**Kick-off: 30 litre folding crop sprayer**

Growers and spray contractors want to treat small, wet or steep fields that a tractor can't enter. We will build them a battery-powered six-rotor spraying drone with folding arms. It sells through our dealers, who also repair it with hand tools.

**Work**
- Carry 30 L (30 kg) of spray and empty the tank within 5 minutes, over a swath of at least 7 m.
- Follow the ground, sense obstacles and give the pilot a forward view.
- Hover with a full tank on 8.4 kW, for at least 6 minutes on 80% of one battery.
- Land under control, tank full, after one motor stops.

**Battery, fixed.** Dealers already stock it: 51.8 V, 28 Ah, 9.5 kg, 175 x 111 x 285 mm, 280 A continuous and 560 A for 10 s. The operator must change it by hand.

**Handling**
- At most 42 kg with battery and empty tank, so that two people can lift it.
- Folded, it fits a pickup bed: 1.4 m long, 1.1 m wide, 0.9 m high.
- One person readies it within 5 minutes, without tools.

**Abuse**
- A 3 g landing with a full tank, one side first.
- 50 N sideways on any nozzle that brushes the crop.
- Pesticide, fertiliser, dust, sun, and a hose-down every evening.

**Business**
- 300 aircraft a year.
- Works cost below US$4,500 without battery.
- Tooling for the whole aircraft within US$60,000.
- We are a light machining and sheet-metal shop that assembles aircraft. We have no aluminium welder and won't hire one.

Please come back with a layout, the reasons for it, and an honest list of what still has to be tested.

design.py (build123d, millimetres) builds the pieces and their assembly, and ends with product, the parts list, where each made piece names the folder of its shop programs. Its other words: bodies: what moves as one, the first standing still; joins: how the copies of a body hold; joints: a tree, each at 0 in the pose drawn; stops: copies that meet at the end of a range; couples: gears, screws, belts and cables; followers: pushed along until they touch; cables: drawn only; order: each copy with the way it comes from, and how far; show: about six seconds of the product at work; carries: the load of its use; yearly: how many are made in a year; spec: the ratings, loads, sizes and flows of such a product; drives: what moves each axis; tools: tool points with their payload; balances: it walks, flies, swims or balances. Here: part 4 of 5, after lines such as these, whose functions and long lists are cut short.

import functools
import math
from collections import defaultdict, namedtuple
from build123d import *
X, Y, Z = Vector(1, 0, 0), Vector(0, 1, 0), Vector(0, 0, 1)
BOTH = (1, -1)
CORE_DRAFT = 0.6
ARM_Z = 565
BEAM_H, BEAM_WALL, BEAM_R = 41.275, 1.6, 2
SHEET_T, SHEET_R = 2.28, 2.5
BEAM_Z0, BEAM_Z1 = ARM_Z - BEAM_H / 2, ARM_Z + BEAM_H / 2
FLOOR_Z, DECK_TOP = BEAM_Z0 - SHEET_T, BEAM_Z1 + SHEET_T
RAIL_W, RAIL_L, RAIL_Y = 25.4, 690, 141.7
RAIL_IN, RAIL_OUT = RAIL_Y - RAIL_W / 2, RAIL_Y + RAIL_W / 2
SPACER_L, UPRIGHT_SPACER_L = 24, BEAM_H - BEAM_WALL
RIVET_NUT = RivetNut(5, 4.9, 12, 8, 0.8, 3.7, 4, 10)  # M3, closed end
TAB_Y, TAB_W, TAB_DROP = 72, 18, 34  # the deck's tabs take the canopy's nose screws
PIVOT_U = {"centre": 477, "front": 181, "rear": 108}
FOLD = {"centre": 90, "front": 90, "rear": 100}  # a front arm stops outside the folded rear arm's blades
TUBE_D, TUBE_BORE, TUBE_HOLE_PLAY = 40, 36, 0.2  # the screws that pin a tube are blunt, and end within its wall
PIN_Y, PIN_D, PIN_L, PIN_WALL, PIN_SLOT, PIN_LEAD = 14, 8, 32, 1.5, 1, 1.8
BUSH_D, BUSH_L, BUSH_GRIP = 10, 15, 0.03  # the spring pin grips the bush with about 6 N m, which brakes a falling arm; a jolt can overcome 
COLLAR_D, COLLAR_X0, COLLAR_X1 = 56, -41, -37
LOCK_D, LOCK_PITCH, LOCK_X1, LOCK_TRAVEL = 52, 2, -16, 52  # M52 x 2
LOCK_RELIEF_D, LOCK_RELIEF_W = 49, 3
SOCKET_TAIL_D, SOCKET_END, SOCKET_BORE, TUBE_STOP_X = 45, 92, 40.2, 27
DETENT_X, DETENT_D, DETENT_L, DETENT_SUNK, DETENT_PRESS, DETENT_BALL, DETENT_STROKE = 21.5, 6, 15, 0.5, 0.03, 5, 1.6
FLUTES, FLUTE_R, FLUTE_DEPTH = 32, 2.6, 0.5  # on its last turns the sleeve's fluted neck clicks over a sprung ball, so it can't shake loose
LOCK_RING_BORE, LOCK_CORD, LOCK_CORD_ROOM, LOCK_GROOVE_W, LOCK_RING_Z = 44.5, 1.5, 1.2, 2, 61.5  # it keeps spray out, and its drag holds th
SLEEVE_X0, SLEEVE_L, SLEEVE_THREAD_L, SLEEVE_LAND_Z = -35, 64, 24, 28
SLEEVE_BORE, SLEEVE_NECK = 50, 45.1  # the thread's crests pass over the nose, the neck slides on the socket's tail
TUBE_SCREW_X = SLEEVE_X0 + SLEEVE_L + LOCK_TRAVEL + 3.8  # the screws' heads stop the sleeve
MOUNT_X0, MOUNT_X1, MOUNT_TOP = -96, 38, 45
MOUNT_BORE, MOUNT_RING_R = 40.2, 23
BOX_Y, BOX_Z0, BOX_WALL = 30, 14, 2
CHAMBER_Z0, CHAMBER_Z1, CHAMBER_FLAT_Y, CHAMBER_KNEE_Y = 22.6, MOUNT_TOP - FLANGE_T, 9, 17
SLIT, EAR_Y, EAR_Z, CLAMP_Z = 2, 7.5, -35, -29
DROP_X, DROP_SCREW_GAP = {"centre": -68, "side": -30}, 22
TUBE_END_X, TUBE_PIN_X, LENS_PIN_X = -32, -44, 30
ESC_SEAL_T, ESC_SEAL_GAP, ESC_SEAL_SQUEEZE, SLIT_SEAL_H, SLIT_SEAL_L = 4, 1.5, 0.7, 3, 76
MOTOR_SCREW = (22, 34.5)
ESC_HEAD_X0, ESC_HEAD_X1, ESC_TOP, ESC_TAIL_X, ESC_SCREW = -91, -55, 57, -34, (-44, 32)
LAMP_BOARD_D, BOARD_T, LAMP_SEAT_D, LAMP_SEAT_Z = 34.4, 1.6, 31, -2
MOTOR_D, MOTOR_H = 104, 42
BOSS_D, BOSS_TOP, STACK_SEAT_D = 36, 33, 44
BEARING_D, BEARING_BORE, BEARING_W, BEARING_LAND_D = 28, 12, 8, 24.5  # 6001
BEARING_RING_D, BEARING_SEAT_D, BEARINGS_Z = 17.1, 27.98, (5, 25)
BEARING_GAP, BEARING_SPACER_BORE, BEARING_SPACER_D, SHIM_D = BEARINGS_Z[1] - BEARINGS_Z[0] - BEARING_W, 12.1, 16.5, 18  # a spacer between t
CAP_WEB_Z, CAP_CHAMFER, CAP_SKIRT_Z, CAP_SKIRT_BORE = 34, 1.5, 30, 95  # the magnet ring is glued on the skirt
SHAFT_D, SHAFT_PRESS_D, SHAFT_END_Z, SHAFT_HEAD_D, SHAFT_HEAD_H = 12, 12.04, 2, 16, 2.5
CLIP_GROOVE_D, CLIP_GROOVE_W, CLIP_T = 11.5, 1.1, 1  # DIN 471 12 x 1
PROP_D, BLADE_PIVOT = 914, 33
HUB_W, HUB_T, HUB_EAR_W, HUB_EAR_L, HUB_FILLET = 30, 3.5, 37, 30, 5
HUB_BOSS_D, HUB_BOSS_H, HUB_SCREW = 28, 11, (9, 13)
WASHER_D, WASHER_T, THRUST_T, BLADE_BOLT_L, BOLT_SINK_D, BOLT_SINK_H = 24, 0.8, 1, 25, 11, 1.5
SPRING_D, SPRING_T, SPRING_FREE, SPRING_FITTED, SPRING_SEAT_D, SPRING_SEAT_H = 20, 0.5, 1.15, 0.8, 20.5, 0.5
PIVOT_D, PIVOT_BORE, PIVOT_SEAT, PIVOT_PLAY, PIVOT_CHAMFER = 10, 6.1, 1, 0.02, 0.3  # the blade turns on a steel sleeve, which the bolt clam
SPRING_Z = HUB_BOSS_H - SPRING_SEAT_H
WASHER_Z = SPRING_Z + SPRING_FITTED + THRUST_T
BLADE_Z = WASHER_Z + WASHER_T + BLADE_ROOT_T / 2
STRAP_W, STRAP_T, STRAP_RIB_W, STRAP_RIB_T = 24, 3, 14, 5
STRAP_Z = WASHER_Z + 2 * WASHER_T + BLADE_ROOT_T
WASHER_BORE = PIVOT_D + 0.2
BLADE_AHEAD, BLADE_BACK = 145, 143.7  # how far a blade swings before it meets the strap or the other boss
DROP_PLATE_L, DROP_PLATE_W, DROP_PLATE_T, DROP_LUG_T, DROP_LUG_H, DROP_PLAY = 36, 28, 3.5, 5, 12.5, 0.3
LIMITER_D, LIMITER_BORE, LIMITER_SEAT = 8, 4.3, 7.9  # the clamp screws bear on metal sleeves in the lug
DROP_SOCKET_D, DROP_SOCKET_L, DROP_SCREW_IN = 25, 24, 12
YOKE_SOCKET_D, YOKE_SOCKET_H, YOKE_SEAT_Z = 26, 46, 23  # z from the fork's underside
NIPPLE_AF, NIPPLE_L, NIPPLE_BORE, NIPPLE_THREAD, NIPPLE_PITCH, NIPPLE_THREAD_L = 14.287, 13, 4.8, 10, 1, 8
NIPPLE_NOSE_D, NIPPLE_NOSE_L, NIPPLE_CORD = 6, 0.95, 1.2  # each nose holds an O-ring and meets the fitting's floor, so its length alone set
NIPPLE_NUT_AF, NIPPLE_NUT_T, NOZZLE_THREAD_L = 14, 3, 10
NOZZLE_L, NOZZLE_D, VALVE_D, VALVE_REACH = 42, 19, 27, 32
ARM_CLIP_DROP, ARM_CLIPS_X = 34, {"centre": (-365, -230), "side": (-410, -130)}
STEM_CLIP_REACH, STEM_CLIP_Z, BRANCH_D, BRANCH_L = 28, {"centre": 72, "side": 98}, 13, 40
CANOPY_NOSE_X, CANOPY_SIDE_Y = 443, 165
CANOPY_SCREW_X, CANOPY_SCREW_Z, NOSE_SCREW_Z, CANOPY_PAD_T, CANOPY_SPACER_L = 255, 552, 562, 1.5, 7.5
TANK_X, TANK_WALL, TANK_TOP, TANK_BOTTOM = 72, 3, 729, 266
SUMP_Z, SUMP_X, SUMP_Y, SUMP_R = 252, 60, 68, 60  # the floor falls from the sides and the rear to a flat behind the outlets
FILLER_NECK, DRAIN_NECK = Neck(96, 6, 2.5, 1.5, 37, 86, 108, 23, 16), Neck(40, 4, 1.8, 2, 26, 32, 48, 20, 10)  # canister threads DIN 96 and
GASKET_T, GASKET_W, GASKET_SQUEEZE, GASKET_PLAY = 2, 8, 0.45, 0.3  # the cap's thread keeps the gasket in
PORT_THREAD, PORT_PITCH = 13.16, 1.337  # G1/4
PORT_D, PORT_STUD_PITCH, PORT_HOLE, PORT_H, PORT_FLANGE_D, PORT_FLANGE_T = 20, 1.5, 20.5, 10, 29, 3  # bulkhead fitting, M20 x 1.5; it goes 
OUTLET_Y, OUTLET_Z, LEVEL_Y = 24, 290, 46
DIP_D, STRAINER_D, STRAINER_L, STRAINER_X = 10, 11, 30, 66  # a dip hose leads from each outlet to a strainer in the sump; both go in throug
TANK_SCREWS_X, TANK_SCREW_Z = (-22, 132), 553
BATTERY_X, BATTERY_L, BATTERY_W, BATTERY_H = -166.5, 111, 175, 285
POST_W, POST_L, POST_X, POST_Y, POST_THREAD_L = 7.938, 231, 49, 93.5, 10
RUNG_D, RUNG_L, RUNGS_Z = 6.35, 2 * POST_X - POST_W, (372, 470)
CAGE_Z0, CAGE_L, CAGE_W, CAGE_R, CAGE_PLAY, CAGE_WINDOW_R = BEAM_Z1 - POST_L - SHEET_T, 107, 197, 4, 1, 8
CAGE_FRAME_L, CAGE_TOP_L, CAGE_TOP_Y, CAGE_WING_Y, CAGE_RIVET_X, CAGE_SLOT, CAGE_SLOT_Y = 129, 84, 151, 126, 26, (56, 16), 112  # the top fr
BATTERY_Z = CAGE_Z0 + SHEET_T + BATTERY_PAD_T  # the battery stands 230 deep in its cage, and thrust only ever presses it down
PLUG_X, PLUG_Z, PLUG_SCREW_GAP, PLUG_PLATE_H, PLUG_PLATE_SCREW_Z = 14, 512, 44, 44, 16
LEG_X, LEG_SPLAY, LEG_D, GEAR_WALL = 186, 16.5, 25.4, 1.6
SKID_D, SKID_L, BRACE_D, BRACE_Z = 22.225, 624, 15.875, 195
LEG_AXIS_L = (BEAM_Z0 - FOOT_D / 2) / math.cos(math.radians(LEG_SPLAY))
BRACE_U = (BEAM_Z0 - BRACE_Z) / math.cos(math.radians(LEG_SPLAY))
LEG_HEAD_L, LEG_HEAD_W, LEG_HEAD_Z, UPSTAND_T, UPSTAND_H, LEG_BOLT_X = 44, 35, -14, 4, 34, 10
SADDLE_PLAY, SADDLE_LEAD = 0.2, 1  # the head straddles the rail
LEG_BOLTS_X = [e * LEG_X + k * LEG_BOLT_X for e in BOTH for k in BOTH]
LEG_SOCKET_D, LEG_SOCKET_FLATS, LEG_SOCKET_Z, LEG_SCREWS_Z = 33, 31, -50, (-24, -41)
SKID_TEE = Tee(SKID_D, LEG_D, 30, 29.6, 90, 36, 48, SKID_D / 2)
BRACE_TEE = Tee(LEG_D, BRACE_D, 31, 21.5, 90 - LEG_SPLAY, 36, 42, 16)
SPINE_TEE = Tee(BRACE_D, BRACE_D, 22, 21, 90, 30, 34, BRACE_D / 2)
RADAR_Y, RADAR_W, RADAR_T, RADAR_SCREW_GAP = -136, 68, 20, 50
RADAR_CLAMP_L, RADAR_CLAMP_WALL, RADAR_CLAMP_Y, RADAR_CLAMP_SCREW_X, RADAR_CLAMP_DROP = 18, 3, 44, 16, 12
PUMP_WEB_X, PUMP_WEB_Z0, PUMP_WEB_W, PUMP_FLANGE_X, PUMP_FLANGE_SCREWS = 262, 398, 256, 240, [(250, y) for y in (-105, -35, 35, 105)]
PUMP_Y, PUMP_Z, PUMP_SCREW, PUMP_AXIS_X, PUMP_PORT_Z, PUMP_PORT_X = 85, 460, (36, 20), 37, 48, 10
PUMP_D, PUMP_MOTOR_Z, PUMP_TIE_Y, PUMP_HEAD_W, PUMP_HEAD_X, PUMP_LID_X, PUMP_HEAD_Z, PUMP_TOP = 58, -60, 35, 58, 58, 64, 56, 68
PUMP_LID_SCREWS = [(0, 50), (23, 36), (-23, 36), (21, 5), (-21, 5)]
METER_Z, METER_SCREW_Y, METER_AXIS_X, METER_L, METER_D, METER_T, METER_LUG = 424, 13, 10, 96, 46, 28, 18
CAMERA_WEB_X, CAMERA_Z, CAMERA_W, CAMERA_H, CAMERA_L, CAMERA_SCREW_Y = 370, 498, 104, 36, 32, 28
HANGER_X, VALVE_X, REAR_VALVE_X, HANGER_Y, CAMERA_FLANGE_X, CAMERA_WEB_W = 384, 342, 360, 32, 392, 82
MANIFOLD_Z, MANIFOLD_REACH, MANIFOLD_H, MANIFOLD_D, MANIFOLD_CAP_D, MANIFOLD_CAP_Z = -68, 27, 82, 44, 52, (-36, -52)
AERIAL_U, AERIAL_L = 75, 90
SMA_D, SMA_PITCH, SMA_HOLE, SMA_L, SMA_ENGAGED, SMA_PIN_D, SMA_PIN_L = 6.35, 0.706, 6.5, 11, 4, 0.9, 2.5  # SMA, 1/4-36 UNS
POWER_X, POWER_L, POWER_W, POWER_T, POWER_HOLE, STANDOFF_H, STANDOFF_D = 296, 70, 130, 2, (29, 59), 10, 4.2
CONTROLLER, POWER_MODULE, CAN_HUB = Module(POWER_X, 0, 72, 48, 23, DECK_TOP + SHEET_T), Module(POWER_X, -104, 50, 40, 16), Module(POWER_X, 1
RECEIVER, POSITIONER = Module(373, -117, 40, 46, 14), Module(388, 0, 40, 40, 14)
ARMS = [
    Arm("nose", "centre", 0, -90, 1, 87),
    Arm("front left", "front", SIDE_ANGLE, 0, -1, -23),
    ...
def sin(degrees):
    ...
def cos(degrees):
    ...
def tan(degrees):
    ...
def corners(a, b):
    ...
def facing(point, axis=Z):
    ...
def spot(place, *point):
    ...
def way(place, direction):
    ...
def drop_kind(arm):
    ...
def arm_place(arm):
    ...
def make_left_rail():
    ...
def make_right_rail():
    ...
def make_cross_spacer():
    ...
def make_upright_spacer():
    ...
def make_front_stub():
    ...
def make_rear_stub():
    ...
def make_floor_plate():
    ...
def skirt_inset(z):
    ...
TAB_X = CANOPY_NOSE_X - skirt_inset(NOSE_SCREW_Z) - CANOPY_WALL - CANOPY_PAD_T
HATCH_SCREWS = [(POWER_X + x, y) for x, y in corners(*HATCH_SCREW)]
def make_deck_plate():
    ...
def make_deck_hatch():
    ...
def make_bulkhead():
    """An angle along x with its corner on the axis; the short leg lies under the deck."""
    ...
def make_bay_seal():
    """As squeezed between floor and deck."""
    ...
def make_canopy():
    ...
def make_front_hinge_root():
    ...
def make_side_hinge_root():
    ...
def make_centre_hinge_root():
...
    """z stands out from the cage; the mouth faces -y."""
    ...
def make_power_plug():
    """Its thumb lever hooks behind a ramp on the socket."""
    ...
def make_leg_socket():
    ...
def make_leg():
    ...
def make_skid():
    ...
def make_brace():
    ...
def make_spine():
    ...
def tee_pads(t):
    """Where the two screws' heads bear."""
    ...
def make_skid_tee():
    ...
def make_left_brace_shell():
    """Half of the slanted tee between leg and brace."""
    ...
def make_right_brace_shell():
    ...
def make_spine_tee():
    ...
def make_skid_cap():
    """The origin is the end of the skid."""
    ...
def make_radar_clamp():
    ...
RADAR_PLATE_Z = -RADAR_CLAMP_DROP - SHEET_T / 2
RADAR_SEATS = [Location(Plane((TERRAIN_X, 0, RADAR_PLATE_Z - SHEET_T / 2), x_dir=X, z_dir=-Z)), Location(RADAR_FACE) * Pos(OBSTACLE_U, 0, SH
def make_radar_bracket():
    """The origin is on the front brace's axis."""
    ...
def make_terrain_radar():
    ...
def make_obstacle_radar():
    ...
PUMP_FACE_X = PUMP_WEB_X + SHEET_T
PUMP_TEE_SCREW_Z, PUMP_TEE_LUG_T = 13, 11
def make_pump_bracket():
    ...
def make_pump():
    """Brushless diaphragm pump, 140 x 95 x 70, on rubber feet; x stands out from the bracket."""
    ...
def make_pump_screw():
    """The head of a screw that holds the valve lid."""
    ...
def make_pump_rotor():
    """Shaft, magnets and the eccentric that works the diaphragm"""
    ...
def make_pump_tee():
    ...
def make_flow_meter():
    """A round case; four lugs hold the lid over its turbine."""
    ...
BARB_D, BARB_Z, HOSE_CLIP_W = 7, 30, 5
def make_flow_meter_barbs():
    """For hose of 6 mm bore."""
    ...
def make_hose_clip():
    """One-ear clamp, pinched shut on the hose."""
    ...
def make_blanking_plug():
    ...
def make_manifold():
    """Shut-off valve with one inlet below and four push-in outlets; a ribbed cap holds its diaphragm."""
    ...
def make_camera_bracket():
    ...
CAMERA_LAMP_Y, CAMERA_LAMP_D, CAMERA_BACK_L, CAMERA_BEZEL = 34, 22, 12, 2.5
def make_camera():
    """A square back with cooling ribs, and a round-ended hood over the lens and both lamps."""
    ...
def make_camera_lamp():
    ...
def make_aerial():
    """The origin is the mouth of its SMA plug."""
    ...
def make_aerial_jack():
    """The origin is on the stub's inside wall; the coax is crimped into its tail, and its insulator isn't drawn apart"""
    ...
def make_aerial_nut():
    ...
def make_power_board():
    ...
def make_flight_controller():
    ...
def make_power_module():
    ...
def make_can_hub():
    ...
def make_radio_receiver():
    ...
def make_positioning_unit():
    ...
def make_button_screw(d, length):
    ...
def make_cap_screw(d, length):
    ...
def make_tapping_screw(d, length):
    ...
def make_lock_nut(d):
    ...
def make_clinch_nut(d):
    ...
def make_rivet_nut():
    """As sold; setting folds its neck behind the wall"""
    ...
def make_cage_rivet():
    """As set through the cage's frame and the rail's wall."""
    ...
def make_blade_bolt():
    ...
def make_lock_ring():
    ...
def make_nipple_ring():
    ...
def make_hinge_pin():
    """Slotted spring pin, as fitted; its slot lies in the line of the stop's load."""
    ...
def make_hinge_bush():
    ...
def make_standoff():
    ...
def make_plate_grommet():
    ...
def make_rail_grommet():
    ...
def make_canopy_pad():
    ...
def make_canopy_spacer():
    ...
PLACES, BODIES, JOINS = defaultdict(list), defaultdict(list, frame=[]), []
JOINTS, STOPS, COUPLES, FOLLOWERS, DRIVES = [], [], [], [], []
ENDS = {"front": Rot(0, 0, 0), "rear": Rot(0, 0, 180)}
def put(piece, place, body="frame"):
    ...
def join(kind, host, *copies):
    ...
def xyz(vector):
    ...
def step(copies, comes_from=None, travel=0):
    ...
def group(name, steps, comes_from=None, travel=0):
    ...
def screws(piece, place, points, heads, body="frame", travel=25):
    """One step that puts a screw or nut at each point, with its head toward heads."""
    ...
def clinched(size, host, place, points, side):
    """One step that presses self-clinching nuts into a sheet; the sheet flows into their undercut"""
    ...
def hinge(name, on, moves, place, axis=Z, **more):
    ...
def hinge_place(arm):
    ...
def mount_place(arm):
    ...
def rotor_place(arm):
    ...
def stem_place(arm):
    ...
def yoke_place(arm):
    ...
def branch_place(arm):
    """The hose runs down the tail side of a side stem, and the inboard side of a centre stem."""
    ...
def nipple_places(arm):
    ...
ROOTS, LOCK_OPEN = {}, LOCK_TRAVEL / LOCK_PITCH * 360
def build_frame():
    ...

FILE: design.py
def build_nose():
    """Camera, valves and pumps under the floor plates."""
    steps = [step(put("Camera bracket", Pos()), -Z, 60), screws("Button screw M4x8", Pos(), [(HANGER_X, k * HANGER_Y, FLOOR_Z - SHEET_T) for k in BOTH], -Z)]
    face = Pos(CAMERA_WEB_X + SHEET_T, 0, CAMERA_Z)
    lamps = [put("Camera lamp", face * facing((CAMERA_L - 3, k * CAMERA_LAMP_Y, 0), X)) for k in BOTH]
    steps += [step([put("Camera", face), *lamps], X, 60), screws("Button screw M4x8", face, [(-SHEET_T, k * CAMERA_SCREW_Y, 0) for k in BOTH], -X)]
    for place in MANIFOLDS.values():
        manifold = put("Manifold", place)
        steps += [step(manifold, -Z, 100), screws("Button screw M4x8", place, [(0, k * HANGER_Y, -3) for k in BOTH], -Z)]
    blank = put("Blanking plug", MANIFOLDS["rear"] * Pos(0, 0, -MANIFOLD_H))
    join("press", manifold, blank)  # the port's collet grips it
    steps.append(step(blank, -Z, 20))
    bracket = put("Pump bracket", Pos())
    inside = [step(bracket), clinched(3, bracket, PUMP_TEE, [(-SHEET_T, 0, PUMP_TEE_SCREW_Z)], -X)]
    for name, place in PUMPS.items():
        shaft = place * Pos(PUMP_AXIS_X, 0, 0)
        pump = [put("Pump", place), put("Pump rotor", shaft, name)]
        hinge(name, "frame", name, shaft)
        DRIVES.append({"joint": name, "by": pump, "rated": 0.2, "peak": 0.4, "speed": 18000})
        heads = [put("Pump screw", place * facing((PUMP_LID_X, y, z), X)) for y, z in PUMP_LID_SCREWS]
        inside += [step([*pump, *heads], X, 60), screws("Button screw M4x8", place, [(-SHEET_T, y, z) for y, z in corners(*PUMP_SCREW)], -X)]
    inside += [step(put("Pump tee", PUMP_TEE), X, 30), screws("Button screw M3x16", PUMP_TEE, [(PUMP_TEE_LUG_T, 0, PUMP_TEE_SCREW_Z)], X),
               step([put("Flow meter", METER), put("Flow meter barbs", METER * Pos(METER_AXIS_X, 0, 0))], X, 40),
               *(step(put("Hose clip", METER * Pos(METER_AXIS_X, 0, k * (BARB_Z + 4))), Z * k, 20) for k in BOTH),  # crimped on the hose, over the barb
               screws("Button screw M3x8", METER, [(-SHEET_T, k * METER_SCREW_Y, 0) for k in BOTH], -X)]
    return [*steps, *group("pumps", inside, -Z, 200), screws("Button screw M4x8", Pos(), [(x, y, FLOOR_Z - SHEET_T) for x, y in PUMP_FLANGE_SCREWS], -Z)]


def leg_place(x, side):
    return Location(Plane((x, side * RAIL_Y, BEAM_Z0), x_dir=X * side, z_dir=(0, -side * sin(LEG_SPLAY), cos(LEG_SPLAY))))


def tee_screw(t, place, pad, face=1):
    x, y, z = tee_pads(t)[pad]
    return screws("Tapping screw 4.2", place, [(x, y, face * z)], Z * face)


def build_gear_side(side):
    skid = leg_place(0, side) * Pos(0, 0, -LEG_AXIS_L) * Location(Plane(origin=(0, 0, 0), x_dir=Y, z_dir=X))
    skid_copy = put("Skid", skid)
    steps, brace_screws = [step(skid_copy)], []
    for e in BOTH:
        leg = leg_place(e * LEG_X, side)
        foot = leg * Location(Plane((0, 0, -LEG_AXIS_L), x_dir=-X, z_dir=Y))
        knee = leg * Location(Plane((0, 0, -BRACE_U), x_dir=Z, z_dir=X))
        up = way(leg, Z)
        cap = put("Skid cap", skid * facing((0, 0, e * side * SKID_L / 2), Z * (e * side)))
        join("press", skid_copy, cap)
        steps += [step(put("Skid tee", foot), X * e, 160), tee_screw(SKID_TEE, foot, 0), step(cap, X * e, 45),
                  step(put("Leg", leg), up, 50), tee_screw(SKID_TEE, foot, 1),
                  step(put("Left brace shell", knee), way(knee, Z), 25), step(put("Right brace shell", knee), way(knee, -Z), 25),
                  *(tee_screw(BRACE_TEE, knee, 0, k) for k in BOTH), step(put("Leg socket", leg), up, 50),
                  *(screws("Tapping screw 4.2", leg, [(k * LEG_SOCKET_FLATS / 2, 0, z) for z in LEG_SCREWS_Z], X * k) for k in BOTH)]
        brace_screws += [tee_screw(BRACE_TEE, knee, 1, k) for k in BOTH]
    return steps, brace_screws


def build_gear():
    braces = [step(put("Spine", Location(Plane((0, 0, BRACE_Z), x_dir=Z, z_dir=X))))]
    for e in BOTH:
        middle = Location(Plane((e * LEG_X, 0, BRACE_Z), x_dir=Y * e, z_dir=Z))
        brace = put("Brace", Location(Plane((e * LEG_X, 0, BRACE_Z), x_dir=X, z_dir=Y)))
        braces += [step(put("Spine tee", middle), X * e, 40), tee_screw(SPINE_TEE, middle, 1), step(brace, Y, 270), tee_screw(SPINE_TEE, middle, 0)]
        if e > 0:
            clamps = [put("Radar clamp", RADARS * Location(Plane((0, k * RADAR_CLAMP_Y, 0), x_dir=X, z_dir=-Y))) for k in BOTH]
            join("clamp", brace, *clamps)
            braces += [step(clamp, -Y, 170) for clamp in clamps]
    (left, left_screws), (right, right_screws) = build_gear_side(1), build_gear_side(-1)
    gear = [*left, *group("braces", braces, -Y, 40), *left_screws, *group("right legs", right, -Y, 40), *right_screws]
    steps = [screws("Cross spacer", Pos(), [(x, side * (RAIL_OUT - BEAM_WALL), ARM_Z) for x in LEG_BOLTS_X], -Y * side, travel=30) for side in BOTH]
    steps += group("landing gear", gear, -Z, 200)
    for side in BOTH:
        steps.append(screws("Button screw M5x45", Pos(), [(x, side * (RAIL_OUT + UPSTAND_T), ARM_Z) for x in LEG_BOLTS_X], Y * side, travel=50))
        steps.append(screws("Lock nut M5", Pos(), [(x, side * (RAIL_IN - SADDLE_PLAY - UPSTAND_T), ARM_Z) for x in LEG_BOLTS_X], -Y * side))
    radars = [step(put("Radar bracket", RADARS))]
    for piece, seat in zip(("Terrain radar", "Obstacle radar"), RADAR_SEATS):
        seat = RADARS * seat
        radars += [step(put(piece, seat), way(seat, Z), 30), screws("Button screw M4x8", seat, [(k * RADAR_SCREW_GAP / 2, 0, -SHEET_T) for k in BOTH], -Z)]
    points = [(RADAR_CLAMP_SCREW_X, k * RADAR_CLAMP_Y, RADAR_PLATE_Z - SHEET_T / 2) for k in BOTH]
    return [*steps, *group("radars", radars, -Z, 100), screws("Cap screw M4x16", RADARS, points, -Z)]


def build_cage():
    tray, top = put("Battery tray", CAGE), SHEET_T + POST_L
    inside = [step(tray), step([put("Cage post", CAGE * Pos(x, y, SHEET_T)) for x, y in POSTS], Z, 20), screws("Button screw M4x10", CAGE, [(x, y, 0) for x, y in POSTS], -Z)]
    inside += [step([put("Cage rung", facing((BATTERY_X, k * POST_Y, z), X)) for z in RUNGS_Z], Y * k, 20) for k in BOTH]
    inside += [screws("Button screw M3x16", Pos(), [(BATTERY_X + k * (POST_X + POST_W / 2), side * POST_Y, z) for side in BOTH for z in RUNGS_Z], X * k) for k in BOTH]
    pads = screws("Battery pad", CAGE, [(x, y, SHEET_T) for x, y in BATTERY_FEET], -Z) | {"from": xyz(Z)}
    join("glue", tray, *pads["put"])
    plate, ears = put("Socket plate", PLUG_PLATE), [k * PLUG_SCREW_GAP / 2 for k in BOTH]
    inside += [pads, step(put("Cage frame", CAGE * Pos(0, 0, top)), Z, 20), screws("Button screw M4x10", CAGE, [(x, y, top + SHEET_T) for x, y in POSTS], Z),
               *group("socket plate", [step(plate), clinched(3, plate, SOCKET, [(x, 0, -SHEET_T) for x in ears], -Z)], -Y, 20),
               screws("Button screw M3x8", PLUG_PLATE, [(x, y, SHEET_T) for x, y in PLUG_PLATE_SCREWS], Z),
               # The plug is drawn home in its socket; it belongs to the battery's lead and leaves with it
               step([put("Power socket", SOCKET), put("Power plug", SOCKET)], -Y, 25), screws("Button screw M3x8", SOCKET, [(x, 0, PLUG_EAR_T) for x in ears], Z)]
    rivets = screws("Cage rivet", CAGE, [(x, y, top + SHEET_T) for x, y in corners(CAGE_RIVET_X, RAIL_Y)], Z)
    join("stake", "Left rail-1", *rivets["put"][::2])
    join("stake", "Right rail-1", *rivets["put"][1::2])
    return [*group("cage", inside, Z, 260), rivets]


def build_motor(arm):
    fixed, turning = f"{arm.name} arm", f"{arm.name} rotor"
    motor, rotor = mount_place(arm) * Pos(0, 0, MOUNT_TOP), rotor_place(arm)
    base, stack = put("Motor base", motor, fixed), put("Stator stack", motor, fixed)
    cap, shaft, magnets = (put(piece, rotor, turning) for piece in ("Bell cap", "Motor shaft", "Magnet ring"))
    steps = [step(base)]
    for z, comes_from in zip(BEARINGS_Z, (-Z, Z)):
        outer, inner = put("Bearing outer ring", motor * Pos(0, 0, z), fixed), put("Bearing inner ring", rotor * Pos(0, 0, z), turning)
        join("press", base, outer)
        join("press", shaft, inner)  # a push fit with retaining compound
        steps.append(step([outer, inner], comes_from, 20))
    steps.insert(2, step(put("Bearing spacer", rotor * Pos(0, 0, BEARINGS_Z[0] + BEARING_W), turning), Z, 30))
    steps.append(step(put("Bearing shim", rotor * Pos(0, 0, BOSS_TOP), turning), Z, 10))
    circlip = put("Circlip", rotor * Pos(0, 0, BEARINGS_Z[0] - CLIP_T), turning)
    join("glue", base, stack)
    join("glue", cap, magnets)
    join("press", cap, shaft)
    join("snap", shaft, circlip)
    hinge(turning, fixed, turning, rotor, Z * arm.spin)
    DRIVES.append({"joint": turning, "by": [stack, magnets], "rated": 4.5, "peak": 9, "speed": 25800})
    bell = group(f"{arm.name} bell", [step(cap), step(shaft, Z, 50), step(magnets, -Z, 45)], Z, 45)
    return [*steps, step([stack, put("Stator winding", motor, fixed)], Z, 35), *bell, step(circlip, -Z, 10), step(put("Pod seal", motor, fixed), -Z, 15)]


def clip_bolt(place, x, body):
    return [screws("Button screw M3x10", place, [(x, -CLIP_FACE_Y, 0)], -Y, body, 15), screws("Lock nut M3", place, [(x, CLIP_FACE_Y, 0)], Y, body, 10)]


def build_drop(arm):
    body, kind = f"{arm.name} arm", drop_kind(arm)
    stem, fork, branch = stem_place(arm), yoke_place(arm), branch_place(arm)
    tube_copy, collar = put("Short stem" if kind == "centre" else "Long stem", stem, body), branch * Pos(-STEM_CLIP_REACH, 0, 0)
    clip_copy, fitting = put("Stem clip", collar, body), put("Branch fitting", branch, body)
    join("clamp", clip_copy, tube_copy, fitting)
    lean = tan(CORE_DRAFT)
    upper = DROP_SOCKET_D / 2 - (DROP_SCREW_IN - 3) * lean
    lower = YOKE_SOCKET_D / 2 - (YOKE_SEAT_Z + DROP_SCREW_IN - 3) * lean
    nipples, top = nipple_places(arm), stem * Pos(0, 0, DROP_PLATE_T)
    socket = put("Drop socket", top, body)
    limiters = screws("Lug sleeve", top, [(k * DROP_SCREW_GAP / 2, -EAR_Y, CLAMP_Z - EAR_Z) for k in BOTH], -Y, body, 10)
    join("press", socket, *limiters["put"])
    return [
        step(tube_copy), step(clip_copy, -Z, 90), step(fitting, -Z, 20), *clip_bolt(collar, STEM_CLIP_SCREW_X, body),
        step(socket, Z, 30), limiters, *(screws("Tapping screw 2.9", stem, [(k * upper, 0, -DROP_SCREW_IN)], X * k, body) for k in BOTH),
        step(put(f"{kind.capitalize()} yoke", fork, body), -Z, 30), *(screws("Tapping screw 2.9", fork, [(0, k * lower, YOKE_SEAT_Z + DROP_SCREW_IN)], Y * k, body) for k in BOTH),
        step([put("Nozzle nipple", at, body) for at in nipples], -Z, 50),
        step([put("Nipple nut", at * Pos(0, 0, YOKE_BOSS_L), body) for at in nipples], Z, 15),
        *(step([put("Nipple ring", at * Pos(0, 0, z - k * NIPPLE_NOSE_L / 2), body) for at in nipples], Z * k, 10) for k, z in zip(BOTH, (NIPPLE_TOP, NIPPLE_END))),
        step([put("Nozzle elbow", at * Pos(0, 0, ELBOW_Z), body) for at in nipples], Z, 15),
        *(step([put("Nozzle body", at * Pos(0, 0, -NIPPLE_L), body), put("Nozzle cap", at * Pos(0, 0, -NIPPLE_L - NOZZLE_L), body)], -Z, 15) for at in nipples),
    ]


def stowed(arm):
    """Joint values that lay both blades inboard along the arm."""
    hub = arm.blades - arm.azimuth
    turn = (180 - hub) % 180 - 90
    values = {f"{arm.name} rotor": arm.spin * turn}
    for k in 0, 1:
        values[f"{arm.name} blade {k + 1}"] = arm.spin * ((360 - hub - turn - 180 * k) % 360 - 180)
    return values

def build_arm(arm):
    body, lock, detent = f"{arm.name} arm", f"{arm.name} lock", f"{arm.name} detent"
    joint, mount = hinge_place(arm), mount_place(arm)
    out = way(mount, X)
    socket, tube_copy, housing = put("Arm socket", joint, body), put(f"{arm.kind.capitalize()} arm tube", joint, body), put("Motor mount", mount, body)
    bush = put("Hinge bush", joint * Pos(0, PIN_Y, -BUSH_L / 2), body)
    pivot = joint * Pos(0, PIN_Y, 0) * Rot(arm.roll if arm.kind != "centre" else 0, 0, 0) * Pos(0, 0, -PIN_L / 2)
    pin, nut = put("Hinge pin", pivot), joint * facing((SLEEVE_X0, 0, 0), X)
    sleeve, brake = put("Lock sleeve", nut, lock), put("Lock ring", nut * Pos(0, 0, LOCK_RING_Z), lock)
    seat, proud = joint * facing((DETENT_X, SOCKET_TAIL_D / 2 - DETENT_SUNK, 0), Y), (SLEEVE_NECK - SOCKET_TAIL_D) / 2 + FLUTE_DEPTH + DETENT_SUNK
    plunger, ball = put("Detent body", seat, body), put("Detent ball", seat * Pos(0, 0, proud - DETENT_BALL / 2), detent)
    esc_seal = put("Controller seal", mount * Location(Plane.YZ.offset(ESC_TAIL_X + ESC_SEAL_GAP)), body)
    slit_seal = put("Slit seal", mount * Pos(MOUNT_X1, 0, -MOUNT_BORE / 2), body)
    liners = [put("Lead bush", joint * facing((x, 0, 0), X * k), body) for k, x in zip(BOTH, (TUBE_STOP_X, TUBE_STOP_X + tube_length(arm.kind)))]
    collars = [mount * Pos(x, 0, 0) * Rot(0, 90, 0) for x in ARM_CLIPS_X[drop_kind(arm)]]
    clips = [put("Arm clip", collar, body) for collar in collars]
    tip = mount * Location(Plane((MOUNT_X1, 0, 0), x_dir=Y, z_dir=X))
    plug, lens = put("End plug", tip, body), put("Lamp lens", tip, body)
    lamp = put("Red lamp board" if cos(arm.azimuth) > 0 else "Green lamp board", tip * Pos(0, 0, LAMP_SEAT_Z - BOARD_T), body)
    join("press", socket, bush, plunger)
    join("press", housing, esc_seal)
    join("press", ROOTS[arm], pin)
    join("press", tube_copy, *liners)
    join("glue", socket, tube_copy)
    join("clamp", tube_copy, housing, *clips)
    join("glue", housing, plug, slit_seal)
    join("glue", lens, lamp)
    drop_screws = [DROP_X[drop_kind(arm)] + k * DROP_SCREW_GAP / 2 for k in BOTH]
    # The leads are plugged into the controller through the mount's flange before the motor covers it; the lens is bedded in silicone
    head = [step(housing), step(slit_seal, -Z, 20), step(esc_seal, -out, 70), step(put("Speed controller", mount, body), -out, 70),
            *(screws("Button screw M3x8", mount, [(ESC_SCREW[0], k * BOX_Y, ESC_SCREW[1])], Y * k, body) for k in BOTH)]
    inside = [
        step(tube_copy), *(step(liner, out * -k, 10) for k, liner in zip(BOTH, liners)),
        *(s for clip_copy, collar in zip(clips, collars) for s in (step(clip_copy, out, 400), *clip_bolt(collar, ARM_CLIP_SCREW_X, body))),
        *group(f"{arm.name} drive", head, out, 80),
        *(screws("Button screw M3x5", mount, [(TUBE_PIN_X, k * MOUNT_RING_R, 0)], Y * k, body) for k in BOTH),
        screws("Cap screw M4x16", mount, [(x, -EAR_Y, CLAMP_Z) for x in CLAMP_SCREWS_X if x not in drop_screws], -Y, body),
        *group(f"{arm.name} lamp", [step(lens), step(lamp, -out, 20)], out, 25),
        *(screws("Button screw M3x6", mount, [(LENS_PIN_X, k * MOUNT_RING_R, 0)], Y * k, body) for k in BOTH),
        *group(f"{arm.name} motor", build_motor(arm), Z, 30),
        screws("Cap screw M4x10", mount, [(x, y, CHAMBER_Z1) for x, y in corners(*MOTOR_SCREW)], -Z, body), step(plug, out, 20),
        *group(f"{arm.name} drop", build_drop(arm), -Z, 20),
        screws("Cap screw M4x25", mount, [(x, -EAR_Y - DROP_LUG_T, CLAMP_Z) for x in drop_screws], -Y, body),
    ]
    hinge(f"{arm.name} fold", "frame", body, joint * Pos(0, PIN_Y, 0), range=[0, FOLD[arm.kind]], after={f"{lock}.turn": LOCK_OPEN, **stowed(arm)},
          holds_by=[sleeve, ROOTS[arm]] if arm.kind == "centre" else [pin, bush])
    JOINTS.append({"name": lock, "type": "turn-slide", "on": body, "moves": lock, "at": xyz(joint.position), "axis": xyz(out),
                   "range": {"slide": [0, LOCK_TRAVEL], "turn": [0, LOCK_OPEN]}, "holds_by": [ball, sleeve]})
    JOINTS.append({"name": detent, "type": "slide", "on": body, "moves": detent, "at": xyz(seat.position), "axis": xyz(way(seat, Z)),
                   "range": [round(-proud, 2), round(DETENT_STROKE - proud, 2)]})
    FOLLOWERS.append({"joint": detent, "between": [ball, sleeve], "toward": 1})
    COUPLES.append({"follows": f"{lock}.slide", "drive": f"{lock}.turn", "ratio": LOCK_PITCH / 360, "between": [sleeve, ROOTS[arm]]})
    STOPS.extend({"joint": f"{arm.name} fold", "at": angle, "between": [socket, ROOTS[arm]]} for angle in (0, FOLD[arm.kind]))
    return [*group(f"{arm.name} socket", [step(socket), step(bush, way(joint, Z), 30), step([plunger, ball], way(seat, Z), 20)], out, 30), step(pin, way(pivot, Z), 45),
            *group(f"{arm.name} sleeve", [step(sleeve), step(brake, out, 10)], out, 130), *group(body, inside, out, 80),
            *(screws("Button screw M4x4", joint, [X * TUBE_SCREW_X + side * (SOCKET_TAIL_D / 2)], side, body) for side in AROUND)]


def build_propeller(arm):
    body, hub = f"{arm.name} rotor", rotor_place(arm) * Pos(0, 0, MOTOR_H)
    pivots = [hub * Rot(0, 0, 180 * k) * Pos(BLADE_PIVOT, 0, 0) for k in (0, 1)]
    steps = [step(put("Hub clamp", hub, body), Z, 20), screws("Cap screw M4x10", hub, [(x, y, HUB_T) for x, y in corners(*HUB_SCREW)], Z, body),
             step([put("Pivot sleeve", at * Pos(0, 0, SPRING_Z - PIVOT_SEAT), body) for at in pivots], Z, 10),
             *(step([put(piece, at * Pos(0, 0, z), body) for at in pivots], Z, 15) for piece, z in (("Disc spring", SPRING_Z), ("Thrust washer", WASHER_Z - THRUST_T)))]
    lower, upper = ([put("Friction washer", at * Pos(0, 0, z), body) for at in pivots] for z in (WASHER_Z, STRAP_Z - WASHER_T))
    blades = []
    for k, at in enumerate(pivots):
        name = f"{arm.name} blade {k + 1}"
        blades.append(put("Right-hand blade" if arm.spin > 0 else "Left-hand blade", at * Pos(0, 0, BLADE_Z), name))
        hinge(name, body, name, at, Z * arm.spin, range=[-BLADE_BACK, BLADE_AHEAD], holds_by=[upper[k], blades[k]])
    return [*steps, step(lower, Z, 15), step(blades, Z, 30), step(upper, Z, 10), step(put("Hub strap", hub * Pos(0, 0, STRAP_Z), body), Z, 10),
            screws("Blade bolt", hub, [(k * BLADE_PIVOT, 0, STRAP_Z + STRAP_RIB_T - BOLT_SINK_H) for k in BOTH], Z, body, 30)]


def build_covers():
    steps = []
    for turn in ENDS.values():
        seat = turn * Pos(POWER_X, 0, FLOOR_Z + STANDOFF_H)
        steps += [step(put("Power board", seat), Z, 50), screws("Button screw M3x6", seat, [(x, y, POWER_T) for x, y in corners(*POWER_HOLE)], Z),
                  step(put("Deck hatch", turn * Pos(POWER_X, 0, DECK_TOP)), Z, 20), screws("Button screw M3x8", turn, [(x, y, DECK_TOP + SHEET_T) for x, y in HATCH_SCREWS], Z)]
    modules = [put(piece, Pos(m.x, m.y, m.z)) for piece, m in MODULES.items()]
    # The modules stick on foam tape, which isn't drawn
    join("glue", "Deck hatch-1", modules[0])
    join("glue", "Deck plate-1", *modules[1:])
    steps += [step(modules, Z, 30), step([put("Aerial", place) for place in AERIALS], -Z, 20)]
    for number, turn in enumerate(ENDS.values(), 1):
        for k in BOTH:
            nut = f"Rivet nut-{number + 2 * (way(turn, Y * k).Y < 0)}"
            for piece, host, point, axis in (("Canopy spacer", nut, (CANOPY_SCREW_X, k * (RAIL_OUT + RIVET_NUT.head_t), CANOPY_SCREW_Z), Y * k),
                                             ("Canopy pad", f"Deck plate-{number}", (TAB_X, k * TAB_Y, NOSE_SCREW_Z), X)):
                pad = put(piece, turn * facing(point, axis))
                join("glue", host, pad)
                steps.append(step(pad, way(turn, axis), 10))
        # The screws draw the thin skirt in against the pads.
        steps += [step(put("Canopy", turn), Z, 90), screws("Button screw M3x10", turn, [(CANOPY_NOSE_X - skirt_inset(NOSE_SCREW_Z - 6), k * TAB_Y, NOSE_SCREW_Z) for k in BOTH], X),
                  *(screws("Button screw M3x20", turn, [(CANOPY_SCREW_X, k * CANOPY_SIDE_Y, CANOPY_SCREW_Z)], Y * k) for k in BOTH)]
    return steps


def build_tank():
    tank = put("Tank", Pos())
    inside = [step(tank)]
    for place, piece, strainer in zip(PORTS, ("Outlet elbow", "Outlet elbow", "Level switch"), [*STRAINERS, None]):
        body, seal = put("Bulkhead fitting", place), put("Fitting seal", place * Pos(0, 0, PORT_SEAT_Z))
        # Each fitting is drawn in through a filler on a wire.
        axis, clear, below_filler = way(place, Z), spot(place, 0, 0, -4 * PORT_H), spot(FILLERS[0], 0, 0, -120)
        path = [clear - place.position, below_filler - clear, way(FILLERS[0], Z) * 200]
        inside += [{"group": body.lower(), "steps": [step(body), step(seal, axis, 20)]}, {"put": ["@" + body.lower()], "path": [xyz(move) for move in path]},
                   step(put("Fitting nut", place), axis, 15)]
        if strainer:
            sinker, mouth = put("Strainer", strainer), place.position - strainer.position
            join("rests", tank, sinker)
            inside.append({"put": [sinker], "path": [xyz(Z * mouth.Z), xyz(X * (mouth.X + 2 * PORT_H))]})
        inside.append(step(put(piece, place * Pos(0, 0, PORT_H)), axis, 50))
    for place in WELLS:
        nut = put("Well nut", place)
        join("snap", tank, nut)
        inside.append(step(nut, way(place, Z), 25))
    steps = group("tank", inside, Z, 480)
    for k in BOTH:
        for piece, y in ("Cross spacer", RAIL_IN + BEAM_WALL), ("Button screw M5x40", RAIL_IN + BEAM_WALL + SPACER_L):
            steps.append(screws(piece, Pos(), [(x, k * y, TANK_SCREW_Z) for x in TANK_SCREWS_X], Y * k, travel=40))
    for name, (neck, place) in zip(("left filler cap", "right filler cap", "drain cap"), NECKS):
        kind, ceiling, axis = name.split()[-2].capitalize(), place * Pos(0, 0, neck.height + GASKET_T - GASKET_SQUEEZE), way(place, Z)
        cap, gasket = put(f"{kind} cap", ceiling, name), put(f"{kind} gasket", ceiling * Pos(0, 0, -GASKET_T), name)
        join("snap", cap, gasket)
        JOINTS.append({"name": name, "type": "screw", "on": "frame", "moves": name, "at": xyz(place.position), "axis": xyz(axis), "pitch": neck.pitch,
                       "range": [0, 360 * (neck.turns + 0.5)], "comes_out": True, "holds_by": [gasket, tank]})
        built, screwed = group(name, [step(cap), step(gasket, -axis, 25)], axis, neck.cap_h)
        steps += [built, screwed | {"lead": neck.pitch, "at": xyz(place.position)}]
    return steps


def build_battery():
    # The strap lies on the battery's top corners; unhooked, it comes away with the battery
    battery, strap = put("Battery", BATTERY, "battery"), put("Battery strap", BATTERY, "battery")
    join("rests", battery, strap)
    JOINTS.append({"name": "battery", "type": "slide", "on": "frame", "moves": "battery", "at": xyz(BATTERY.position), "axis": xyz(Z), "range": [0, BATTERY_H], "comes_out": True,
                   "holds_by": [strap, "Left rail-1"]})
    STOPS.append({"joint": "battery", "at": 0, "between": [battery, "Battery pad-1"]})
    return [step(battery, Z, 340), step(strap, Z, 120)]


MANIFOLDS = {"front": Pos(VALVE_X, 0, FLOOR_Z), "rear": Pos(-REAR_VALVE_X, 0, FLOOR_Z)}
PUMPS = {"left pump": Pos(PUMP_FACE_X, PUMP_Y, PUMP_Z), "right pump": Pos(PUMP_FACE_X, -PUMP_Y, PUMP_Z)}
PUMP_TEE, METER = Pos(PUMP_FACE_X, 0, PUMP_Z + PUMP_PORT_Z), Pos(PUMP_FACE_X, 0, METER_Z)
RADARS = Pos(LEG_X, RADAR_Y, BRACE_Z)
CAGE, BATTERY = Pos(BATTERY_X, 0, CAGE_Z0), Pos(BATTERY_X, 0, BATTERY_Z)
PLUG_PLATE = Location(Plane((BATTERY_X, -POST_Y - POST_W / 2, PLUG_Z), x_dir=X, z_dir=-Y))
SOCKET = PLUG_PLATE * Pos(PLUG_X, 0, SHEET_T)
AERIALS = [arm_place(arm) * facing((AERIAL_U, 0, BEAM_WALL - BEAM_H / 2 - SMA_L + SMA_ENGAGED), -Z) for arm in ARMS if arm.kind == "front"]
STRAINERS = [Pos(STRAINER_X, k * OUTLET_Y, SUMP_Z + TANK_WALL + STRAINER_D / 2) for k in BOTH]
MODULES = {"Flight controller": CONTROLLER, "Power module": POWER_MODULE, "CAN hub": CAN_HUB, "Radio receiver": RECEIVER, "Positioning unit": POSITIONER}

# Screws in tapped metal, inserts and clinch nuts have a nylon locking patch; liquid thread lock would crack the lenses and housings.
# The holes for the tank's well nuts are drilled in a jig that has the rails' sizes, so the moulding's scatter doesn't reach the screws.
ORDER = [*build_frame(), *build_nose(), *build_gear(), *build_cage(), *(s for arm in ARMS for s in build_arm(arm)), *build_covers(), *build_tank(),
         *(s for arm in ARMS for s in build_propeller(arm)), *build_battery()]


def copies(name, piece):
    return [place * piece for place in PLACES[name]]


if __name__ == "__main__":
    assembly = Compound(children=[
        *copies("Floor plate", make_floor_plate()),  # Floor plate
        *copies("Standoff", make_standoff()),  # Standoff
        *copies("Plate grommet", make_plate_grommet()),  # Plate grommet
        *copies("Left rail", make_left_rail()),  # Left rail
        *copies("Rail grommet", make_rail_grommet()),  # Rail grommet
        *copies("Right rail", make_right_rail()),  # Right rail
        *copies("Upright spacer", make_upright_spacer()),  # Upright spacer
        *copies("Centre hinge root", make_centre_hinge_root()),  # Centre hinge root
        *copies("Front hinge root", make_front_hinge_root()),  # Front hinge root
        *copies("Side hinge root", make_side_hinge_root()),  # Side hinge root
        *copies("Front stub", make_front_stub()),  # Front stub
        *copies("Rear stub", make_rear_stub()),  # Rear stub
        *copies("Deck plate", make_deck_plate()),  # Deck plate
        *copies("Bulkhead", make_bulkhead()),  # Bulkhead
        *copies("Bay seal", make_bay_seal()),  # Bay seal
        *copies("Camera bracket", make_camera_bracket()),  # Camera bracket
        *copies("Camera lamp", make_camera_lamp()),  # Camera lamp
        *copies("Camera", make_camera()),  # Camera
        *copies("Manifold", make_manifold()),  # Manifold
        *copies("Blanking plug", make_blanking_plug()),  # Blanking plug
        *copies("Pump bracket", make_pump_bracket()),  # Pump bracket
        *copies("Pump", make_pump()),  # Pump
        *copies("Pump rotor", make_pump_rotor()),  # Pump rotor
        *copies("Pump screw", make_pump_screw()),  # Pump screw
        *copies("Pump tee", make_pump_tee()),  # Pump tee
        *copies("Flow meter", make_flow_meter()),  # Flow meter
        *copies("Flow meter barbs", make_flow_meter_barbs()),  # Flow meter barbs
        *copies("Hose clip", make_hose_clip()),  # Hose clip
        *copies("Spine", make_spine()),  # Spine
        *copies("Brace", make_brace()),  # Brace
        *copies("Spine tee", make_spine_tee()),  # Spine tee
        *copies("Radar clamp", make_radar_clamp()),  # Radar clamp
        *copies("Skid", make_skid()),  # Skid
        *copies("Skid cap", make_skid_cap()),  # Skid cap
        *copies("Skid tee", make_skid_tee()),  # Skid tee
        *copies("Leg", make_leg()),  # Leg
        *copies("Left brace shell", make_left_brace_shell()),  # Left brace shell
        *copies("Right brace shell", make_right_brace_shell()),  # Right brace shell
        *copies("Leg socket", make_leg_socket()),  # Leg socket
        *copies("Cross spacer", make_cross_spacer()),  # Cross spacer
        *copies("Radar bracket", make_radar_bracket()),  # Radar bracket
        *copies("Terrain radar", make_terrain_radar()),  # Terrain radar
        *copies("Obstacle radar", make_obstacle_radar()),  # Obstacle radar
        *copies("Cage frame", make_cage_frame()),  # Cage frame
        *copies("Cage post", make_cage_post()),  # Cage post
        *copies("Cage rung", make_cage_rung()),  # Cage rung
        *copies("Socket plate", make_socket_plate()),  # Socket plate
        *copies("Cage rivet", make_cage_rivet()),  # Cage rivet
        *copies("Battery tray", make_battery_tray()),  # Battery tray
        *copies("Battery pad", make_battery_pad()),  # Battery pad
        *copies("Power socket", make_power_socket()),  # Power socket
        *copies("Power plug", make_power_plug()),  # Power plug
        *copies("Arm socket", make_arm_socket()),  # Arm socket
        *copies("Centre arm tube", make_centre_arm_tube()),  # Centre arm tube
        *copies("Motor mount", make_motor_mount()),  # Motor mount
        *copies("Hinge bush", make_hinge_bush()),  # Hinge bush
        *copies("Lock sleeve", make_lock_sleeve()),  # Lock sleeve
        *copies("Lock ring", make_lock_ring()),  # Lock ring
        *copies("Detent body", make_detent_body()),  # Detent body
        *copies("Detent ball", make_detent_ball()),  # Detent ball
        *copies("Controller seal", make_controller_seal()),  # Controller seal
        *copies("Slit seal", make_slit_seal()),  # Slit seal
        *copies("Pod seal", make_pod_seal()),  # Pod seal
        *copies("Lead bush", make_lead_bush()),  # Lead bush
        *copies("Arm clip", make_arm_clip()),  # Arm clip
        *copies("End plug", make_end_plug()),  # End plug
        *copies("Lamp lens", make_lamp_lens()),  # Lamp lens
        *copies("Red lamp board", make_red_lamp_board()),  # Red lamp board
        *copies("Speed controller", make_speed_controller()),  # Speed controller
        *copies("Motor base", make_motor_base()),  # Motor base
        *copies("Stator stack", make_stator_stack()),  # Stator stack
        *copies("Bell cap", make_bell_cap()),  # Bell cap
        *copies("Motor shaft", make_motor_shaft()),  # Motor shaft
        *copies("Magnet ring", make_magnet_ring()),  # Magnet ring
        *copies("Bearing outer ring", make_bearing_outer_ring()),  # Bearing outer ring
        *copies("Bearing inner ring", make_bearing_inner_ring()),  # Bearing inner ring
        *copies("Bearing spacer", make_bearing_spacer()),  # Bearing spacer
        *copies("Bearing shim", make_bearing_shim()),  # Bearing shim
        *copies("Circlip", make_circlip()),  # Circlip
        *copies("Stator winding", make_stator_winding()),  # Stator winding
        *copies("Short stem", make_short_stem()),  # Short stem
        *copies("Stem clip", make_stem_clip()),  # Stem clip
        *copies("Branch fitting", make_branch_fitting()),  # Branch fitting
        *copies("Drop socket", make_drop_socket()),  # Drop socket
        *copies("Lug sleeve", make_lug_sleeve()),  # Lug sleeve
        *copies("Centre yoke", make_centre_yoke()),  # Centre yoke
        *copies("Nozzle nipple", make_nozzle_nipple()),  # Nozzle nipple
        *copies("Nipple nut", make_nipple_nut()),  # Nipple nut
        *copies("Nipple ring", make_nipple_ring()),  # Nipple ring
        *copies("Nozzle elbow", make_nozzle_elbow()),  # Nozzle elbow
        *copies("Nozzle body", make_nozzle_body()),  # Nozzle body
        *copies("Nozzle cap", make_nozzle_cap()),  # Nozzle cap
        *copies("Hinge pin", make_hinge_pin()),  # Hinge pin
        *copies("Front arm tube", make_front_arm_tube()),  # Front arm tube
        *copies("Long stem", make_long_stem()),  # Long stem
        *copies("Side yoke", make_side_yoke()),  # Side yoke
        *copies("Rear arm tube", make_rear_arm_tube()),  # Rear arm tube
        *copies("Green lamp board", make_green_lamp_board()),  # Green lamp board
        *copies("Power board", make_power_board()),  # Power board
        *copies("Deck hatch", make_deck_hatch()),  # Deck hatch
        *copies("Flight controller", make_flight_controller()),  # Flight controller
        *copies("Power module", make_power_module()),  # Power module
        *copies("CAN hub", make_can_hub()),  # CAN hub
        *copies("Radio receiver", make_radio_receiver()),  # Radio receiver
        *copies("Positioning unit", make_positioning_unit()),  # Positioning unit
        *copies("Aerial", make_aerial()),  # Aerial
        *copies("Aerial jack", make_aerial_jack()),  # Aerial jack
        *copies("Aerial nut", make_aerial_nut()),  # Aerial nut
        *copies("Canopy pad", make_canopy_pad()),  # Canopy pad
        *copies("Canopy spacer", make_canopy_spacer()),  # Canopy spacer
        *copies("Canopy", make_canopy()),  # Canopy
        *copies("Tank", make_tank()),  # Tank
        *copies("Filler cap", make_filler_cap()),  # Filler cap
        *copies("Filler gasket", make_filler_gasket()),  # Filler gasket
        *copies("Drain cap", make_drain_cap()),  # Drain cap
        *copies("Drain gasket", make_drain_gasket()),  # Drain gasket
        *copies("Bulkhead fitting", make_bulkhead_fitting()),  # Bulkhead fitting
        *copies("Fitting seal", make_fitting_seal()),  # Fitting seal
        *copies("Fitting nut", make_fitting_nut()),  # Fitting nut
        *copies("Outlet elbow", make_outlet_elbow()),  # Outlet elbow
        *copies("Strainer", make_strainer()),  # Strainer
        *copies("Level switch", make_level_switch()),  # Level switch
        *copies("Well nut", make_well_nut()),  # Well nut
        *copies("Hub clamp", make_hub_clamp()),  # Hub clamp
        *copies("Pivot sleeve", make_pivot_sleeve()),  # Pivot sleeve
        *copies("Disc spring", make_disc_spring()),  # Disc spring
        *copies("Thrust washer", make_thrust_washer()),  # Thrust washer
        *copies("Friction washer", make_friction_washer()),  # Friction washer
        *copies("Right-hand blade", make_right_hand_blade()),  # Right-hand blade
        *copies("Hub strap", make_hub_strap()),  # Hub strap
        *copies("Blade bolt", make_blade_bolt()),  # Blade bolt
        *copies("Left-hand blade", make_left_hand_blade()),  # Left-hand blade
        *copies("Battery", make_battery()),  # Battery
        *copies("Battery strap", make_battery_strap()),  # Battery strap
        *copies("Clinch nut M4", make_clinch_nut(4)),  # Clinch nut M4
        *copies("Button screw M4x10", make_button_screw(4, 10)),  # Button screw M4x10
        *copies("Rivet nut", make_rivet_nut()),  # Rivet nut
        *copies("Clinch nut M3", make_clinch_nut(3)),  # Clinch nut M3
        *copies("Button screw M5x55", make_button_screw(5, 55)),  # Button screw M5x55
        *copies("Lock nut M5", make_lock_nut(5)),  # Lock nut M5
        *copies("Button screw M4x8", make_button_screw(4, 8)),  # Button screw M4x8
        *copies("Button screw M3x16", make_button_screw(3, 16)),  # Button screw M3x16
        *copies("Button screw M3x8", make_button_screw(3, 8)),  # Button screw M3x8
        *copies("Tapping screw 4.2", make_tapping_screw(4.2, 9.5)),  # Tapping screw 4.2
        *copies("Button screw M5x40", make_button_screw(5, 40)),  # Button screw M5x40
        *copies("Button screw M5x45", make_button_screw(5, 45)),  # Button screw M5x45
        *copies("Cap screw M4x16", make_cap_screw(4, 16)),  # Cap screw M4x16
        *copies("Lock nut M3", make_lock_nut(3)),  # Lock nut M3
        *copies("Cap screw M4x10", make_cap_screw(4, 10)),  # Cap screw M4x10
        *copies("Button screw M3x6", make_button_screw(3, 6)),  # Button screw M3x6
        *copies("Button screw M3x10", make_button_screw(3, 10)),  # Button screw M3x10
        *copies("Tapping screw 2.9", make_tapping_screw(2.9, 9.5)),  # Tapping screw 2.9
        *copies("Cap screw M4x25", make_cap_screw(4, 25)),  # Cap screw M4x25
        *copies("Button screw M3x5", make_button_screw(3, 5)),  # Button screw M3x5
        *copies("Button screw M3x20", make_button_screw(3, 20)),  # Button screw M3x20
        *copies("Button screw M4x4", make_button_screw(4, 4)),  # Button screw M4x4
    ])


# ---------------------------------------------------------------- product

def made(material, finish, **more):
    return {"material": material, "finish": finish, **more}


def bought(name, finish, material, grams, **more):
    return {"bought": name, "finish": finish, "material": material, "grams": grams, **more}


def thread(male, d, pitch, start, end):
    return {"male": male, "d": d, "pitch": pitch, "from": xyz(Vector(start)), "to": xyz(Vector(end))}


def axial(male, d, pitch, z0, z1):
    return thread(male, d, pitch, (0, 0, z0), (0, 0, z1))


ANODISED, POWDER, BLACK = "black anodised", "black paint", "black plastic"
ALLOY, STRONG, SHEET, EXTRUDED, NYLON = "aluminium 6061-T6", "aluminium 7075-T6", "aluminium 5052-H32", "aluminium 6063-T6", "PA6-GF30"
TANK_WHITE = "#ecebea plastic"

ROOT_THREAD = [thread(True, LOCK_D, LOCK_PITCH, (LOCK_X1, 0, 0), (COLLAR_X1 + LOCK_RELIEF_W, 0, 0))]
MADE = {
    **{name: made(ALLOY, ANODISED) for name in ("Left rail", "Right rail", "Front stub", "Rear stub", "Motor base", "Bell cap", "Short stem", "Long stem", "Leg", "Skid", "Brace", "Spine",
                                                "Leg socket", "Radar clamp")},
    **{name: made(ALLOY, ANODISED) for name in ("Cross spacer", "Upright spacer")},
    **{name: made(SHEET, POWDER) for name in ("Floor plate", "Deck plate", "Deck hatch", "Cage frame", "Battery tray", "Radar bracket", "Pump bracket", "Camera bracket")},
    **{name: made(STRONG, ANODISED) for name in ("Arm socket", "Hub clamp", "Hub strap")},
    **{name: made(STRONG, ANODISED, threads=ROOT_THREAD) for name in ("Side hinge root", "Centre hinge root")},
    **{name: made(NYLON, BLACK) for name in ("Drop socket", "Centre yoke", "Side yoke", "Skid tee", "Left brace shell", "Right brace shell", "Spine tee", "End plug")},
    "Lock sleeve": made(ALLOY, ANODISED, threads=[axial(False, LOCK_D, LOCK_PITCH, 0, SLEEVE_THREAD_L)]),
    "Motor mount": made(EXTRUDED, ANODISED),
    "Motor shaft": made("stainless steel 303", "stainless steel"),
    "Lamp lens": made("PC", "clear"),
    "Red lamp board": made("FR4", "white plastic"),
    "Green lamp board": made("FR4", "white plastic"),
    "Power board": made("FR4", "green plastic"),
    "Arm clip": made("acetal (POM)", BLACK),
    "Stem clip": made("acetal (POM)", BLACK),
    "Nozzle nipple": made("brass C360", "brass", threads=[axial(True, NIPPLE_THREAD, NIPPLE_PITCH, NIPPLE_TOP - NIPPLE_NOSE_L, YOKE_BOSS_L - 2),
                                                          axial(True, NIPPLE_THREAD, NIPPLE_PITCH, NIPPLE_END + NIPPLE_NOSE_L, -NIPPLE_L - NIPPLE_RELIEF_W)]),
    "Canopy": made("ASA", "#f0e010 plastic"),
    "Tank": made("HDPE", TANK_WHITE),
    "Filler gasket": made("rubber EPDM", "black rubber"),
    "Drain gasket": made("rubber EPDM", "black rubber"),
    "Skid cap": made("rubber EPDM", "black rubber"),
    "Lead bush": made("rubber EPDM", "black rubber"),
    "Bulkhead": made(EXTRUDED, ANODISED),
    "Pivot sleeve": made("stainless steel 303", "stainless steel"),
    "Front hinge root": made(STRONG, ANODISED, threads=ROOT_THREAD),
    "Socket plate": made(SHEET, POWDER),
    "Bearing spacer": made("stainless steel 303", "stainless steel"),
    "Pod seal": made("rubber EPDM", "black rubber"),
    "Controller seal": made("silicone", "black rubber"),
    **{name: made(ALLOY, ANODISED) for name in ("Cage post", "Cage rung")},
}
MOTOR = "frameless outrunner motor 96 x 16, 36 slots, 42 magnets, 100 rpm/V, 52 V, 60 A continuous, 100 A peak"
NOZZLE = "flat-fan nozzle 110 degrees with anti-drip diaphragm and bayonet cap"
PACK = "smart lithium battery 14S 51.8 V 28 Ah, 280 A continuous, 560 A for 10 s, with protection board and thermistor"
DETENT = f"press-in ball plunger {DETENT_D} x {DETENT_L}, ball {DETENT_BALL}, stroke {DETENT_STROKE}, stainless, 18 to 28 N"
PUMP = "diaphragm pump with brushless motor 52 V 60 W, 8 L/min, 0.5 MPa, IP67"
FLOW_METER = "turbine flow meter 5 V, 10 L/min, with brass barbs"
CAMERA = "flight camera 12 V 8 W with two LED lamps"
CONNECTOR = "latching anti-spark power connector 60 V, 300 A continuous, 500 A for 10 s, socket and plug"
PATCHED = [f"Button screw M{size}" for size in ("3x5", "3x6", "3x8", "3x16", "4x4", "4x8", "4x10")] + [f"Cap screw M4x{length}" for length in (10, 16, 25)]
G14 = [axial(True, PORT_THREAD, PORT_PITCH, 0, -G14_L)]
RADAR_THREADS = [thread(False, 4, 0.7, (k * RADAR_SCREW_GAP / 2, 0, 0), (k * RADAR_SCREW_GAP / 2, 0, 8)) for k in BOTH]
BOUGHT = {
    **{f"{kind.capitalize()} arm tube": bought(f"carbon fibre tube {TUBE_D} x {TUBE_BORE}, {tube_length(kind)} long", "#1c1c1e plastic", "carbon fibre", round(0.37 * tube_length(kind)))
       for kind in PIVOT_U},
    "Right-hand blade": bought("folding propeller blade 36 x 12 inch, anticlockwise", "#4a4a4e plastic", "carbon-filled nylon", 75),
    "Left-hand blade": bought("folding propeller blade 36 x 12 inch, clockwise", "#4a4a4e plastic", "carbon-filled nylon", 75),
    "Friction washer": bought(f"propeller pivot washer, PTFE, {WASHER_BORE} x {WASHER_D} x {WASHER_T}", "white plastic", "PTFE", 0.7),
    "Thrust washer": bought(f"thrust washer {WASHER_BORE} x {WASHER_D} x {THRUST_T}, stainless", "stainless steel", "stainless spring steel 301", 2.9),
    "Disc spring": bought(f"disc spring DIN 2093 C, {SPRING_D} x {WASHER_BORE} x {SPRING_T}, stainless, 235 N", "stainless steel", "stainless spring steel 301", 0.91, flexible=True),
    "Blade bolt": bought(f"socket head cap screw ISO 4762 M6 x {BLADE_BOLT_L}, 12.9, zinc flake, with nylon locking patch", "zinc steel", "alloy steel 42CrMo4", 8,
                         threads=[axial(True, 6, 1, 0, -BLADE_BOLT_L)]),
    "Lock ring": {"bought": f"ORING {LOCK_RING_BORE}x{LOCK_CORD}"},
    "Nipple ring": {"bought": f"ORING {NIPPLE_NOSE_D}x{NIPPLE_CORD}"},
    "Nipple nut": bought(f"thin panel nut M10x1, hexagon {NIPPLE_NUT_AF}, {NIPPLE_NUT_T} thick, brass", "brass", "brass", 2.51, threads=[axial(False, NIPPLE_THREAD, NIPPLE_PITCH, 0, NIPPLE_NUT_T)]),
    "Lug sleeve": bought(f"aluminium round spacer M4 x {DROP_LUG_T}, plain, outside {LIMITER_D}", "aluminium", "aluminium", 0.48),
    "Stator stack": bought(MOTOR, "steel", "electrical steel", 300),
    "Stator winding": bought(MOTOR, "copper", "copper", 230),
    "Magnet ring": bought(MOTOR, POWDER, "steel", 215),
    "Bearing inner ring": {"bought": "BEARING 6001"},
    "Bearing outer ring": {"bought": "BEARING 6001"},
    "Bearing shim": bought(f"shim ring DIN 988 {SHAFT_D} x {SHIM_D} x {CAP_WEB_Z - BOSS_TOP}, stainless", "stainless steel", "stainless spring steel 301", 1.1),
    "Circlip": bought("shaft circlip DIN 471 12 x 1, groove 11.5 x 1.1", "blackened spring steel", "spring steel", 0.5, flexible=True),
    "Speed controller": bought("potted field-oriented motor controller 14S 52 V, 80 A, 120 A peak, with bullet sockets and lamp output", ANODISED, "aluminium", 165,
                               threads=[thread(False, 3, 0.5, (ESC_SCREW[0], k * (BOX_Y - BOX_WALL - 0.1), ESC_SCREW[1]), (ESC_SCREW[0], k * (BOX_Y - 10), ESC_SCREW[1])) for k in BOTH]),
    "Hinge pin": bought(f"slotted spring pin ISO 8752 {PIN_D} x {PIN_L}, heavy duty, 42.76 kN, zinc flake", "zinc steel", "spring steel", 7.1),
    "Hinge bush": bought(f"wrapped bronze bush {PIN_D} x {BUSH_D} x {BUSH_L}, CuSn8, with grease pockets", "bronze", "phosphor bronze", 3.7),
    "Detent body": bought(DETENT, "stainless steel", "stainless steel 303", 2.2),
    "Detent ball": bought(DETENT, "stainless steel", "stainless steel 420", 0.5),
    "Slit seal": bought(f"self-adhesive EPDM foam strip 3 x {SLIT_SEAL_H}, {SLIT_SEAL_L} long", "black rubber", "EPDM foam", 0.2),
    "Nozzle body": bought(NOZZLE, BLACK, "acetal (POM)", 24, threads=[axial(False, NIPPLE_THREAD, NIPPLE_PITCH, 0, -NOZZLE_THREAD_L)]),
    "Nozzle cap": bought(NOZZLE, "#f2c800 plastic", "acetal (POM)", 9),
    "Nozzle elbow": bought("swivelling push-in elbow 8 mm, female M10 x 1", BLACK, "acetal (POM)", 6, threads=[axial(False, NIPPLE_THREAD, NIPPLE_PITCH, 0, NIPPLE_THREAD_L)]),
    "Branch fitting": bought("push-in Y fitting 8 mm", BLACK, "acetal (POM)", 8),
    "Outlet elbow": bought("swivelling push-in elbow 12 mm, G1/4 with O-ring, with a barb for a dip hose", BLACK, "acetal (POM)", 16, threads=G14),
    "Strainer": bought(f"weighted suction strainer {STRAINER_D} x {STRAINER_L}, 50 mesh, barb {DIP_BARB_D}, stainless", "stainless steel", "stainless steel 316", 12),
    "Level switch": bought("upright float level switch 5 V, G1/4 with O-ring", "white plastic", "PP", 10, threads=G14),
    "Filler cap": bought(f"ribbed canister screw cap DIN {FILLER_NECK.d} with two-way vent and safety valve, opens at 0.03 bar", BLACK, "PP", 44),
    "Drain cap": bought(f"ribbed canister screw cap DIN {DRAIN_NECK.d}", BLACK, "PP", 11),
